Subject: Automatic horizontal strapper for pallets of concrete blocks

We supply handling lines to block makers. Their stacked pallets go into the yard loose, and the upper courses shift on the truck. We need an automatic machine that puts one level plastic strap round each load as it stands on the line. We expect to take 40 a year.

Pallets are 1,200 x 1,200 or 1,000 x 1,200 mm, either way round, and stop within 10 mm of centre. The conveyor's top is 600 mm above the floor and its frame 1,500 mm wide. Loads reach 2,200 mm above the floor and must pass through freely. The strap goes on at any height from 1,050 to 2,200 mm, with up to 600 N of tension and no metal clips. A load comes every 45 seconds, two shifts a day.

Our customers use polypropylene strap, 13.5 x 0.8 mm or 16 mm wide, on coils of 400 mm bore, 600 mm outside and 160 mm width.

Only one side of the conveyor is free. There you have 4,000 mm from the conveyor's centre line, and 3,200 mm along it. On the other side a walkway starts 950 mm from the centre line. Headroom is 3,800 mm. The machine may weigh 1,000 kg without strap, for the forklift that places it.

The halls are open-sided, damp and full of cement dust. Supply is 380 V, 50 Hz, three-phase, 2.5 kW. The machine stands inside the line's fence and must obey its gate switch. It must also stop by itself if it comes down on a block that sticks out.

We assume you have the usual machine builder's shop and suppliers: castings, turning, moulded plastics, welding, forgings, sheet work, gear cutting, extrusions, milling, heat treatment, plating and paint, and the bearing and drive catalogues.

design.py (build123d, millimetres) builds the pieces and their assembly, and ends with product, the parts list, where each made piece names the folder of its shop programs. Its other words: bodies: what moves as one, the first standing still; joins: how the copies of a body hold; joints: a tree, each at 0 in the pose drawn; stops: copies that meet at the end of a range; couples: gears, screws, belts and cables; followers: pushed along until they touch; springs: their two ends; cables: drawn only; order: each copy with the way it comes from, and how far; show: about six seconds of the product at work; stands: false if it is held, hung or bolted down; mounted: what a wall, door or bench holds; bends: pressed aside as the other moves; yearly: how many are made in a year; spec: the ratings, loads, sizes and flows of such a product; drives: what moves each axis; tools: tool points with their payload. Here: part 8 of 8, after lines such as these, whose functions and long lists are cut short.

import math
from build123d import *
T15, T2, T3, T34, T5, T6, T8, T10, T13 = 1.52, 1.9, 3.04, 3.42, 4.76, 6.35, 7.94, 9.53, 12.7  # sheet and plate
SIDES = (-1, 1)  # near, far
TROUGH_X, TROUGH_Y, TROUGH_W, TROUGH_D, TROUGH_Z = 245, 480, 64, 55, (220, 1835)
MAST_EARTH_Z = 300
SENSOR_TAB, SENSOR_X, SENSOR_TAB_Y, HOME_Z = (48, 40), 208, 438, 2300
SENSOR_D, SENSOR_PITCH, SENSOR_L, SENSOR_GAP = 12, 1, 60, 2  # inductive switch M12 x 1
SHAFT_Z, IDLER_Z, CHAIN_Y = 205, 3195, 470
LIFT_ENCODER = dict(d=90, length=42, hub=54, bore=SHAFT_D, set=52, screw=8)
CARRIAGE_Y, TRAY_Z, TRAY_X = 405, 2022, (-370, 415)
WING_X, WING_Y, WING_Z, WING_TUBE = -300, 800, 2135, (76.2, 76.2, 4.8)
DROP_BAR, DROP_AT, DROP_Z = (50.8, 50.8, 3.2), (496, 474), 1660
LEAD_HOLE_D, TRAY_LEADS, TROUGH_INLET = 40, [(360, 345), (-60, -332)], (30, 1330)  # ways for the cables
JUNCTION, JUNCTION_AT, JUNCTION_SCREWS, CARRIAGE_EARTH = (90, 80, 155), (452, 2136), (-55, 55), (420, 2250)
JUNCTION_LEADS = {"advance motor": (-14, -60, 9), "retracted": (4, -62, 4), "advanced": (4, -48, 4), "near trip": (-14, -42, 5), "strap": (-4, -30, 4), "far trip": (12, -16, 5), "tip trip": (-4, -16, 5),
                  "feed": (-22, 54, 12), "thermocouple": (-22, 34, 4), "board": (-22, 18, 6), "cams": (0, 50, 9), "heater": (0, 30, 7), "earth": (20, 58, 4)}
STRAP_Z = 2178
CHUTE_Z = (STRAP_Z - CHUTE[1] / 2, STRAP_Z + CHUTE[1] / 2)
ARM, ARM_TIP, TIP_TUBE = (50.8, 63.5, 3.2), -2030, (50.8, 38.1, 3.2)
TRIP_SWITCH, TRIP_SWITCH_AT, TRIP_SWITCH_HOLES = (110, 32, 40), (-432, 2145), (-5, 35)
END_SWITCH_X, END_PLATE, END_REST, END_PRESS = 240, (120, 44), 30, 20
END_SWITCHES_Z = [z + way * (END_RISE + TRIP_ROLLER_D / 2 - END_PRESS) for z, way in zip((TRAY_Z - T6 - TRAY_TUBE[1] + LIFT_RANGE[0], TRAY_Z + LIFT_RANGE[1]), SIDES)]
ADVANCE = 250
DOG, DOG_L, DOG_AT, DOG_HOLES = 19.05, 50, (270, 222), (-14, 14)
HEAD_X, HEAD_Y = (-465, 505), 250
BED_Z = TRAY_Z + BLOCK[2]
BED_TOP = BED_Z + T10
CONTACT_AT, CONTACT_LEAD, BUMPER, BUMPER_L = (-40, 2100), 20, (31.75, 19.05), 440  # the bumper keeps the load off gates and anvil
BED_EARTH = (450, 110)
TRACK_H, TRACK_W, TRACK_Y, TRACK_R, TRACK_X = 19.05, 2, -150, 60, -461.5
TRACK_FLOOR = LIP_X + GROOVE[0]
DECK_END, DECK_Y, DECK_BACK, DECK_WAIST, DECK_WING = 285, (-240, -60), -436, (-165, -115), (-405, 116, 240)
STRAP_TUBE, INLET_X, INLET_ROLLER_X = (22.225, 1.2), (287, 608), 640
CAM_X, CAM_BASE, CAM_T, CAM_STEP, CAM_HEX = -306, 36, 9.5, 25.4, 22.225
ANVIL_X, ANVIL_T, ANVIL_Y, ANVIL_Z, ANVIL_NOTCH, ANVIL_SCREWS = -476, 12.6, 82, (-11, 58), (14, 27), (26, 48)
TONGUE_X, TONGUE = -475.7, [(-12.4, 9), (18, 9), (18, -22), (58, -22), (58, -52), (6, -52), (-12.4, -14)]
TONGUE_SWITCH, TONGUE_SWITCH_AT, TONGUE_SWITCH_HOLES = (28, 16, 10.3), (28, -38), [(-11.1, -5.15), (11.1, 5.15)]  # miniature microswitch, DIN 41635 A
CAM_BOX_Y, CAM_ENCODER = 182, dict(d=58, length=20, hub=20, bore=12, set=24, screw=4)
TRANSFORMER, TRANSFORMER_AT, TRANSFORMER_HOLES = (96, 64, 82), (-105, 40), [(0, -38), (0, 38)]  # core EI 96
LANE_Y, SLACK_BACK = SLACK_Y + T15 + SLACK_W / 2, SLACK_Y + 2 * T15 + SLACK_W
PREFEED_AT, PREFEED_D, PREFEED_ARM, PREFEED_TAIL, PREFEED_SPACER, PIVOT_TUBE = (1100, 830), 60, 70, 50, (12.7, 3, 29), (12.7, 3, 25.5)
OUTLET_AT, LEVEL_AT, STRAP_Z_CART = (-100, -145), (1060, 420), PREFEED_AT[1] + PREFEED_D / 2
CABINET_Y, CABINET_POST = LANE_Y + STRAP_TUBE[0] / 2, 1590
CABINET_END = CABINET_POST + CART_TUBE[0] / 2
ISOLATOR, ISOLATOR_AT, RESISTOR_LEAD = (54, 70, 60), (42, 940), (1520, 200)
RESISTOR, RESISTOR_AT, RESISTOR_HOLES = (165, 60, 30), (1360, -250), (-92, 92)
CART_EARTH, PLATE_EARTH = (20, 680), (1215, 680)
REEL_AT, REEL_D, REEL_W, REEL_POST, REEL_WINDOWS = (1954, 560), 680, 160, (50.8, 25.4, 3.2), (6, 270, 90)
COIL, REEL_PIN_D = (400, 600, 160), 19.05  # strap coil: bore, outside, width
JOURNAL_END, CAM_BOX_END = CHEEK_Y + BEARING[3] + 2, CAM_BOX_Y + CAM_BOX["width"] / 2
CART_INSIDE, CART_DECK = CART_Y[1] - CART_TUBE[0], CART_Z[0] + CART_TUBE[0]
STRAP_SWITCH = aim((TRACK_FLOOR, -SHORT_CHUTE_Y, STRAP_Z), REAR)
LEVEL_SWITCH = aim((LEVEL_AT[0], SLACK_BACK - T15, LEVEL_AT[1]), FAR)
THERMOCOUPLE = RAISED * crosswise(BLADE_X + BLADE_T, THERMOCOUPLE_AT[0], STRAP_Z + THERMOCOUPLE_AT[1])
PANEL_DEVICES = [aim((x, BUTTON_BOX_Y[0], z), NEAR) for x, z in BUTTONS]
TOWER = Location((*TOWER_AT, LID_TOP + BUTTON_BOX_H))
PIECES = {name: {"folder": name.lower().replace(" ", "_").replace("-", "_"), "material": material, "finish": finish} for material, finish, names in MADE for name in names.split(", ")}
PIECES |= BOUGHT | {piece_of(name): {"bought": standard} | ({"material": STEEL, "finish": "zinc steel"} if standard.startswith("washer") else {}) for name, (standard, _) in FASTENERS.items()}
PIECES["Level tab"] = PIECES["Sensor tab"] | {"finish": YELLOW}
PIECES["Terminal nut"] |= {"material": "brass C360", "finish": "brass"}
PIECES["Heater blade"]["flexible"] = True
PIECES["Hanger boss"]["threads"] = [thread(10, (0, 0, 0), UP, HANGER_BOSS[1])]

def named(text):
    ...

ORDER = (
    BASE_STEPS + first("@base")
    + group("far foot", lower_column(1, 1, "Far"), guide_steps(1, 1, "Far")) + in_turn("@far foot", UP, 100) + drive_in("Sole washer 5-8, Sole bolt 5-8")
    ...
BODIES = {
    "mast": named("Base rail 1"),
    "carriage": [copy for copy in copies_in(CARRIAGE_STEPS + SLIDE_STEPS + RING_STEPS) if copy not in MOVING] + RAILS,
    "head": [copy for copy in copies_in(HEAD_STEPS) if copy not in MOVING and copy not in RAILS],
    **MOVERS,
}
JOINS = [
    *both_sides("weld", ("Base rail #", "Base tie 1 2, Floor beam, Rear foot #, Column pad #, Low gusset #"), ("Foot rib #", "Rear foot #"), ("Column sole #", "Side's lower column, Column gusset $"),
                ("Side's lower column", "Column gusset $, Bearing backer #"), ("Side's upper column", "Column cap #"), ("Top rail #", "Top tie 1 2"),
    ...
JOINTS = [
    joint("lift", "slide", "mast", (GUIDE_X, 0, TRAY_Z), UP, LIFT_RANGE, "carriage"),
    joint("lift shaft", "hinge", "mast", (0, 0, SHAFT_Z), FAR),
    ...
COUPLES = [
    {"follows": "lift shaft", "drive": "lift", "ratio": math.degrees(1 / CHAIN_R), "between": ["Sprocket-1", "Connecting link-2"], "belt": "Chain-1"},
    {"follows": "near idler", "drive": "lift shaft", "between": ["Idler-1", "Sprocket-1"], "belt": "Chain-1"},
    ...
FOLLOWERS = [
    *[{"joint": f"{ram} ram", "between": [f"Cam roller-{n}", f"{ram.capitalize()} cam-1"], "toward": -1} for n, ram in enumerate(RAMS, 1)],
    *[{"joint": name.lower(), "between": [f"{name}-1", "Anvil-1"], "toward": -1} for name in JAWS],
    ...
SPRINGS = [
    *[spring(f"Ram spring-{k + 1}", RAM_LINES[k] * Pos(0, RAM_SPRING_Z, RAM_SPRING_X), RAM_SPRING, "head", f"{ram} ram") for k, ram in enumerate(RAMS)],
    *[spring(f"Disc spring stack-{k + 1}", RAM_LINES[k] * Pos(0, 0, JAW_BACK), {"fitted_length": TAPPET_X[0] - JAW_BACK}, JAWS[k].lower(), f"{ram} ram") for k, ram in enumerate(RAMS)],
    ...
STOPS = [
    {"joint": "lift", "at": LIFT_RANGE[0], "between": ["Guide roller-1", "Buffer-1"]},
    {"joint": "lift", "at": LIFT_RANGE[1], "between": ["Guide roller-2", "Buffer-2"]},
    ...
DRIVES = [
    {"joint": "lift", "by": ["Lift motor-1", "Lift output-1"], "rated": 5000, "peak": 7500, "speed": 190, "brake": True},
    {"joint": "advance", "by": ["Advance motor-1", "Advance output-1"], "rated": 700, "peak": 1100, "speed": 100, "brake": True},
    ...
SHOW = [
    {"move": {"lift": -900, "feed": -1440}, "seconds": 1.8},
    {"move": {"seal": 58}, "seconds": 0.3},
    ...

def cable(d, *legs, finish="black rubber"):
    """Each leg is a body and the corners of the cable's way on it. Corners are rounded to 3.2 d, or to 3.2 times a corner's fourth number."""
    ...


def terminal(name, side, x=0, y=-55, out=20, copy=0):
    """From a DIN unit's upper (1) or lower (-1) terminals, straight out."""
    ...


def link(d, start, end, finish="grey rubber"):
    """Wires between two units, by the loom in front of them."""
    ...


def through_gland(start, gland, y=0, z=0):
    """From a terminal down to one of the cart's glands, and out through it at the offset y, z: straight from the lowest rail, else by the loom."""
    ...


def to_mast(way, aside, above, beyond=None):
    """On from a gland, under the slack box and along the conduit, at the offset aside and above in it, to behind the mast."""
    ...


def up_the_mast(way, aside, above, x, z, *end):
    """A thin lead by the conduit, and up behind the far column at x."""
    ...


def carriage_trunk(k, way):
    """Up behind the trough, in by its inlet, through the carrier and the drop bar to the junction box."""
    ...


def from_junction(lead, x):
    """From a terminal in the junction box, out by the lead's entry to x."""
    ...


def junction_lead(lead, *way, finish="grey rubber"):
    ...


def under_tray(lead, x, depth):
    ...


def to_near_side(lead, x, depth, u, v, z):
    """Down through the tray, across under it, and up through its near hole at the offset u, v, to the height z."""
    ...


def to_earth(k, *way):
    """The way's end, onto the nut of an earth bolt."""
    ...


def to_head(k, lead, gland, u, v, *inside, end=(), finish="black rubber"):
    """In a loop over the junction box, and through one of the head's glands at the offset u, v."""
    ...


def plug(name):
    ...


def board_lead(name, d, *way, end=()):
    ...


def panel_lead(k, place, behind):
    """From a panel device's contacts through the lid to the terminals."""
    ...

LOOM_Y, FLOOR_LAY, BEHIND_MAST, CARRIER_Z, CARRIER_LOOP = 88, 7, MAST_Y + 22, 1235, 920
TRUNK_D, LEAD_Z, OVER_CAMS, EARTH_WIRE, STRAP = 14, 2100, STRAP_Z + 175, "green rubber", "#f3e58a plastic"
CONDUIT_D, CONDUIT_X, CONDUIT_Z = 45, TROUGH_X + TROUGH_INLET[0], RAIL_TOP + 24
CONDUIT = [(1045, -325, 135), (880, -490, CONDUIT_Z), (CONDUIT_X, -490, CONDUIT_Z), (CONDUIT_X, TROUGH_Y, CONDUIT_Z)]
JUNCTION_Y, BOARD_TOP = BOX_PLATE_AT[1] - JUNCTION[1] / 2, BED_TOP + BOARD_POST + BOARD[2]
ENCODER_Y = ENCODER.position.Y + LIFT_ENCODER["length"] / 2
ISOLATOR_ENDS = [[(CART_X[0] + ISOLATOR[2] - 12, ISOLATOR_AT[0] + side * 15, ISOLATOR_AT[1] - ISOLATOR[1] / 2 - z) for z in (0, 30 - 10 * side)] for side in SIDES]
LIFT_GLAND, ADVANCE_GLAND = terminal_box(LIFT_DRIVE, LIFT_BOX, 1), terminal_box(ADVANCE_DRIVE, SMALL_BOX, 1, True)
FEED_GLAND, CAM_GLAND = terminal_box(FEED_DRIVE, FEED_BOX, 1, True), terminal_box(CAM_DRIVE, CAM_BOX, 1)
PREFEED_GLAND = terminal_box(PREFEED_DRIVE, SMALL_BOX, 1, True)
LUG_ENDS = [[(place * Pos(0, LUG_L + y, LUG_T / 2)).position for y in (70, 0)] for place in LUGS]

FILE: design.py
TONGUE_LEAD = [(TONGUE_X - TONGUE_SWITCH[2] / 2, y, STRAP_Z + TONGUE_SWITCH_AT[1]) for y in (66, TONGUE_SWITCH_AT[0] + TONGUE_SWITCH[0] / 2)]
TRIP_LEAD_X, END_LEAD_Y = TRIP_SWITCH_AT[0] + TRIP_SWITCH[0] / 2, SENSOR_TAB_Y - TRIP_SWITCH[1] / 2

NIP, OUTLET = (PREFEED_AT[0], LANE_Y, STRAP_Z_CART), (PREFEED_AT[0] + OUTLET_AT[0], PREFEED_AT[1] - OUTLET_AT[1])
WING_LEAD_Z = JUNCTION_AT[1] + JUNCTION_LEADS["far trip"][1]
TRIP_LEADS = [[(TRIP_LEAD_X + x, side * (WING_Y + T3 + TRIP_SWITCH[1] / 2), z) for x, z in ((50, WING_LEAD_Z), (25, TRIP_SWITCH_AT[1]), (0, TRIP_SWITCH_AT[1]))] for side in SIDES]

# Rails: 380 V three-phase with earth, 16 A, from the mains terminals through isolator and breaker; 24 V DC, 10 A, from the power supply. The supply's earth goes from its terminal to the cart's earth bolt.
# Stop circuit, two channels: emergency stop, three trip switches, two end switches and the fence's gate switch, in series to the safety relay.
# It drops contactors 1 and 2 (in series, before all drives), contactor 3 (in the lift brake's own circuit) and the safe torque off of both inverters and the servo drive; their mirror contacts close its feedback loop.
# Lift motor, 3.8 A: inverter, with the braking resistor, which takes the 550 W of lowering; its brake: the inverter's brake output through contactor 3; one cable, 7 x 1.5. Encoder and home switch: controller, each by its own lead.
# Feed motor, 9 A peak, and its encoder: servo drive, by trunk 1 (4 x 1 and two screened pairs), junction box and its head cable.
# Cam motor, 0.8 A, and its brake: its breaker and contactor 4. Advance motor, 0.5 A, and its brake: its inverter. Heater transformer, 0.4 A in and 1.7 V 73 A out: heat controller. All by trunk 2 (18 x 0.75) and their leads.
# Advance, strap and trip switches, the head board (24 V 0.2 A) and the blade's thermocouple: trunk 3 (22 x 0.34 and a type K pair). The board passes on cam encoder, contact switch and tongue switch to the controller.
# Pre-feed motor, 0.5 A: its breaker and contactor 5, which the controller closes while the level switch sees no strap.
# Buttons, lamps, emergency stop and tower light: panel terminals, each by its own lead. Every motor cable carries the earth; cart, gear plate, mast, carriage and head each have an earth bolt.
CABLES = [
    cable(12, ("mast", *through_gland(terminal("Mains terminals", -1), 6), (1085, 130, 40), (1200, 330, FLOOR_LAY), (1900, 600, FLOOR_LAY))),
    link(6, terminal("Mains terminals", 1, 10), ISOLATOR_ENDS[0]),
    link(6, ISOLATOR_ENDS[1], terminal("Breaker", -1)),
    cable(4, ("mast", *to_earth(0, *terminal("Mains terminals", 1, -12, out=60), (1212, CART_EARTH[0], 500), (CABINET_POST - 90, CART_EARTH[0], 500), (CABINET_POST - 90, *CART_EARTH))), finish=EARTH_WIRE),
    cable(4, ("mast", *to_earth(4, *terminal("Mains terminals", 1, -4, out=75), (1220, 0, 515), (PLATE_EARTH[0], 0, PLATE_EARTH[1]))), finish=EARTH_WIRE),
    link(4, terminal("Breaker", 1, 12), terminal("Power supply", 1)),
    link(6, terminal("Breaker", 1, -12), terminal("Contactor", 1, -10)),
    link(6, terminal("Contactor", -1, -10), terminal("Contactor", 1, -10, copy=1)),
    *[link(d, terminal("Contactor", -1, x, copy=1), terminal(name, 1, -10)) for d, x, name in ((5, -15, "Inverter"), (4, -9, "Servo drive"), (4, -3, "Advance inverter"), (4, 3, "Cam breaker"), (4, 9, "Pre-feed breaker"), (3, 15, "Heat controller"))],
    *[link(4, terminal(name, -1), terminal("Contactor", 1, -10, copy=k)) for name, k in (("Cam breaker", 3), ("Pre-feed breaker", 4))],
    *[link(3, terminal("Contactor", side, -10, copy=2), terminal("Inverter", 1, 35 + 5 * side)) for side in SIDES],
    *[link(4, start, terminal("Terminals", 1, 7 * k - 28)) for k, start in enumerate((
        terminal("Contactor", -1, -10, copy=3), terminal("Advance inverter", 1, 25), terminal("Heat controller", -1), terminal("Power supply", -1, -10), terminal("Safety relay", -1, -15), terminal("Controller", -1, -60)))],
    link(4, terminal("Terminals", 1, 28), terminal("Mains terminals", 1, 3), EARTH_WIRE),
    link(4, terminal("Power supply", -1, 10), terminal("Panel terminals", -1, -25)),
    link(4, terminal("Panel terminals", -1, 25), terminal("Safety relay", -1, -8)),
    link(6, terminal("Panel terminals", -1), terminal("Controller", 1, 60)),
    link(3, terminal("Controller", 1, 40), terminal("Heat controller", 1, 10)),
    *[link(3, terminal("Safety relay", -1, 5 * k), terminal("Contactor", 1, 12, copy=k)) for k in (0, 1, 2)],
    *[link(3, terminal("Safety relay", 1, 10 * k - 10), terminal("Contactor", -1, 18, copy=k)) for k in (0, 1, 2)],
    *[link(3, terminal("Controller", -1, 10 * k), terminal("Contactor", 1, 12, copy=k)) for k in (3, 4)],
    *[link(3, start, terminal(name, 1, x)) for k, name in enumerate(("Servo drive", "Advance inverter", "Inverter"))
      for start, x in ((terminal("Safety relay", 1, 14 + 3 * k), 5), (terminal("Controller", -1, 10 * k - 20), 15))],
    cable(6, ("mast", terminal("Inverter", -1, 8, -20)[0], (RESISTOR_LEAD[0], -20, RESISTOR_LEAD[1]), (RESISTOR_LEAD[0], -170, RESISTOR_LEAD[1]),
              *[(x, RESISTOR_AT[1], CART_DECK + 20) for x in (RESISTOR_LEAD[0], RESISTOR_AT[0] + RESISTOR[0] / 2)])),
    cable(5, ("mast", *through_gland(terminal("Safety relay", -1, 18), 8), (1085, 160, 40), (1200, 360, FLOOR_LAY), (1600, 600, FLOOR_LAY)), finish="yellow rubber"),
    cable(6, ("mast", *through_gland(terminal("Contactor", -1, -10, copy=4), 7, -4), (PREFEED_GLAND[0], PREFEED_GLAND[1], 450), PREFEED_GLAND)),
    cable(4, ("mast", *through_gland(terminal("Controller", -1, 50), 7, 4), (LEVEL_AT[0], -6, LEVEL_AT[1]), (LEVEL_SWITCH * Pos(0, 0, SENSOR_L)).position), finish="grey rubber"),
    cable(4, ("mast", *to_earth(1, *to_mast(through_gland(terminal("Terminals", 1, 21), 5, 5, 4), 16, 4), (330, BEHIND_MAST, CONDUIT_Z), (330, BEHIND_MAST, MAST_EARTH_Z), (330, TROUGH_Y, MAST_EARTH_Z))), finish=EARTH_WIRE),
    junction_lead("earth", *to_earth(2, *from_junction("earth", 385), (385, JUNCTION_Y + 20, CARRIAGE_EARTH[1]), (385, 320, CARRIAGE_EARTH[1]), (CARRIAGE_EARTH[0], 320, CARRIAGE_EARTH[1])), finish=EARTH_WIRE),
    cable(4, ("head", *to_earth(3, Vector(FEED_GLAND) + Vector(0, 12, 0), (BED_EARTH[0], FEED_GLAND[1] + 12, FEED_GLAND[2]), (*BED_EARTH, 2200))), finish=EARTH_WIRE),
    *[panel_lead(k, place, 45) for k, place in enumerate(PANEL_DEVICES)],
    panel_lead(len(PANEL_DEVICES), TOWER, 14),
    cable(11, ("mast", *to_mast(through_gland(terminal("Inverter", -1, -25), 4), 0, -15, 830), (400, 830, CONDUIT_Z - 15), (400, 830, LIFT_GLAND[2]), (400, *LIFT_GLAND[1:]), LIFT_GLAND)),
    cable(5, ("mast", *to_mast(through_gland(terminal("Controller", -1, 60), 5, -5, 4), -16, 2, ENCODER_Y), (160, ENCODER_Y, CONDUIT_Z - 15), (0, ENCODER_Y, CONDUIT_Z - 15), (0, ENCODER_Y, SHAFT_Z - LIFT_ENCODER["d"] / 2)), finish="grey rubber"),
    up_the_mast(through_gland(terminal("Controller", -1, 68), 5, 0, -5), -12, 8, SENSOR_X, HOME_Z, (SENSOR_X, CARRIAGE_Y + SENSOR_GAP + SENSOR_L, HOME_Z)),
    *[up_the_mast(through_gland(terminal("Safety relay", -1, 14), 2, 4 * way), 12, 10 + 2 * way, 320 + 3 * way, z, (320 + 3 * way, END_LEAD_Y, z), (END_SWITCH_X + TRIP_SWITCH[0] / 2, END_LEAD_Y, z))
      for z, way in zip(END_SWITCHES_Z, SIDES)],
    carriage_trunk(0, through_gland(terminal("Servo drive", -1), 1)),
    carriage_trunk(1, through_gland(terminal("Terminals", -1, -14), 3)),
    carriage_trunk(2, through_gland(terminal("Terminals", -1, 14), 0)),
    junction_lead("advance motor", *to_near_side("advance motor", 4, 42, 0, 6, ADVANCE_GLAND[2])[:-1], (TRAY_LEADS[1][0], *ADVANCE_GLAND[1:]), ADVANCE_GLAND, finish="black rubber"),
    *[junction_lead(lead, *under_tray(lead, u, 95), (x, DOG_AT[1], TRAY_Z - 95), (x, DOG_AT[1], BED_Z - DOG - SENSOR_GAP - SENSOR_L)) for lead, u, x in (("retracted", 6, DOG_AT[0]), ("advanced", -2, DOG_AT[0] - ADVANCE))],
    junction_lead("strap", *to_near_side("strap", -9, 32, -10, -2, STRAP_Z), (TRACK_FLOOR + SENSOR_L + 18, TRAY_LEADS[1][1], STRAP_Z), *[(STRAP_SWITCH * Pos(0, 0, SENSOR_L + z)).position for z in (18, 0)]),
    junction_lead("near trip", *to_near_side("near trip", -6, 27, 0, -9, WING_LEAD_Z), (TRIP_LEAD_X + 50, TRAY_LEADS[1][1] - 9, WING_LEAD_Z), *TRIP_LEADS[0]),
    junction_lead("far trip", *from_junction("far trip", TRIP_LEAD_X + 50), *TRIP_LEADS[1]),
    junction_lead("tip trip", *from_junction("tip trip", TRIP_LEAD_X + 62), *[(x, WING_Y + 8, z) for x, z in ((TRIP_LEAD_X + 62, WING_LEAD_Z), (TRIP_LEAD_X + 62, CHUTE_Z[1] - 6), (ARM_TIP - 2, CHUTE_Z[1] - 6))],
                  *[(ARM_TIP - 2, y, z) for y, z in ((130, CHUTE_Z[1] - 6), (90, TRIP_SWITCH_AT[1]), (TRIP_SWITCH[0] / 2, TRIP_SWITCH_AT[1]))]),
    to_head(0, "feed", 0, 0, 3.5, (320, None, None), (320, 60, FEED_GLAND[2]), (320, *FEED_GLAND[1:]), FEED_GLAND),
    to_head(1, "cams", 1, 0, 4, (120, None, None), (120, *CAM_GLAND[1:]), CAM_GLAND),
    to_head(2, "board", 0, -4, -5.5, (plug("supply")[0], None, None), (*plug("supply"), None), (*plug("supply"), BOARD_TOP)),
    to_head(3, "heater", 1, 0, -5, (200, None, None), (100, TRANSFORMER_AT[1], LEAD_Z), (TRANSFORMER_AT[0] + TRANSFORMER[0] / 2, TRANSFORMER_AT[1], LEAD_Z)),
    to_head(4, "thermocouple", 0, 4, -6, (260, None, None), (200, 60, OVER_CAMS), (-100, 20, OVER_CAMS), (-390, 0, OVER_CAMS + 10),
            end=[("heater", *[(THERMOCOUPLE * Pos(x, y, z)).position for x, y, z in ((-5, 130, 30), (-5, 50, 3), (-5, 22, 3), (0, 4, 1))])], finish="white glass fibre"),
    board_lead("encoder", 4, (250, 140, LEAD_Z), *[(x, CAM_BOX_END + 12, z) for x, z in ((150, LEAD_Z), (CAM_X, LEAD_Z), (CAM_X, STRAP_Z - CAM_ENCODER["d"] / 2))]),
    board_lead("contact switch", 4, (300, -20, LEAD_Z), (-330, -20, LEAD_Z), (-380, *CONTACT_AT), (HEAD_X[0] + 50, *CONTACT_AT)),
    board_lead("tongue switch", 3, (280, 80, LEAD_Z), (-180, 80, LEAD_Z), end=[("tongue", (-240, *TONGUE_LEAD[0][1:]), *TONGUE_LEAD)]),
    *[cable(6, ("head", (TRANSFORMER_AT[0], TRANSFORMER_AT[1] + p.Y, BED_TOP + TRANSFORMER[2]), (TRANSFORMER_AT[0], TRANSFORMER_AT[1] + p.Y, OVER_CAMS), (-380, p.Y, OVER_CAMS)), ("heater", above, p), finish="red silicone") for above, p in LUG_ENDS],
    # The conduit from the cart to the mast, the carrier that holds the three trunks, and the strap: from its coil to the pre-feed, and on through the slack box and a free loop to the head.
    cable(CONDUIT_D, ("mast", *CONDUIT), finish="white plastic"),
    cable(34, ("mast", *[(CONDUIT_X, TROUGH_Y, z) for z in (CARRIER_Z, CARRIER_LOOP)]), ("carriage", (*DROP_AT, CARRIER_LOOP), (*DROP_AT, DROP_Z)), finish="black plastic"),
    cable(2, ("mast", (REEL_AT[0], LANE_Y, REEL_AT[1] + COIL[1] / 2 + 1), (CABINET_END, LANE_Y, STRAP_Z_CART), (NIP[0] + 12, *NIP[1:])), finish=STRAP),
    cable(2, ("mast", (NIP[0] - 12, *NIP[1:]), *[(x, LANE_Y, z, bend) for x, z, bend in ((1055, STRAP_Z_CART, 8), (1055, 760, 8), (1140, 600, 12), (1140, 300, 15), (OUTLET[0] + 31.5, 300, 15),
                                                                                   (OUTLET[0] + 31.5, OUTLET[1] + 31.5, 9.8), (900, OUTLET[1] + 31.5, 15), (800, 400, 12))], (700, TRACK_Y, 400, 12)),
          ("head", (INLET_ROLLER_X + 31.5, TRACK_Y, STRAP_Z - 120), (INLET_ROLLER_X + 31.5, TRACK_Y, STRAP_Z + 1.5, 9.8), (DECK_END - 20, TRACK_Y, STRAP_Z)), finish=STRAP),
]


product = {
    "name": "Horizontal pallet strapper",
    "yearly": 40,
    "pieces": PIECES,
    "bodies": BODIES,
    "joins": JOINS,
    "joints": JOINTS,
    "stops": STOPS,
    "couples": COUPLES,
    "followers": FOLLOWERS,
    "springs": SPRINGS,
    "bends": [["Heater blade-1", "Press cutter-1"]],
    "drives": DRIVES,
    "tools": [{"on": "Anvil-1", "at": [ANVIL_X, 0, STRAP_Z], "payload_kg": 1}],  # it carries only the strap; the conveyor bears the load
    "cables": CABLES,
    "order": ORDER,
    "show": SHOW,
    "stands": False,
    "mounted": named("Floor beam, Rear foot 1 2, Castor 1-4"),  # beam and feet are anchored to the floor; the cart only stands on it, on braked castors
    "spec": {"grams": 775000, "volts": 380, "watts": 2500, "hot": {"Heater blade-1": 250, "Transformer-1": 70}},
}
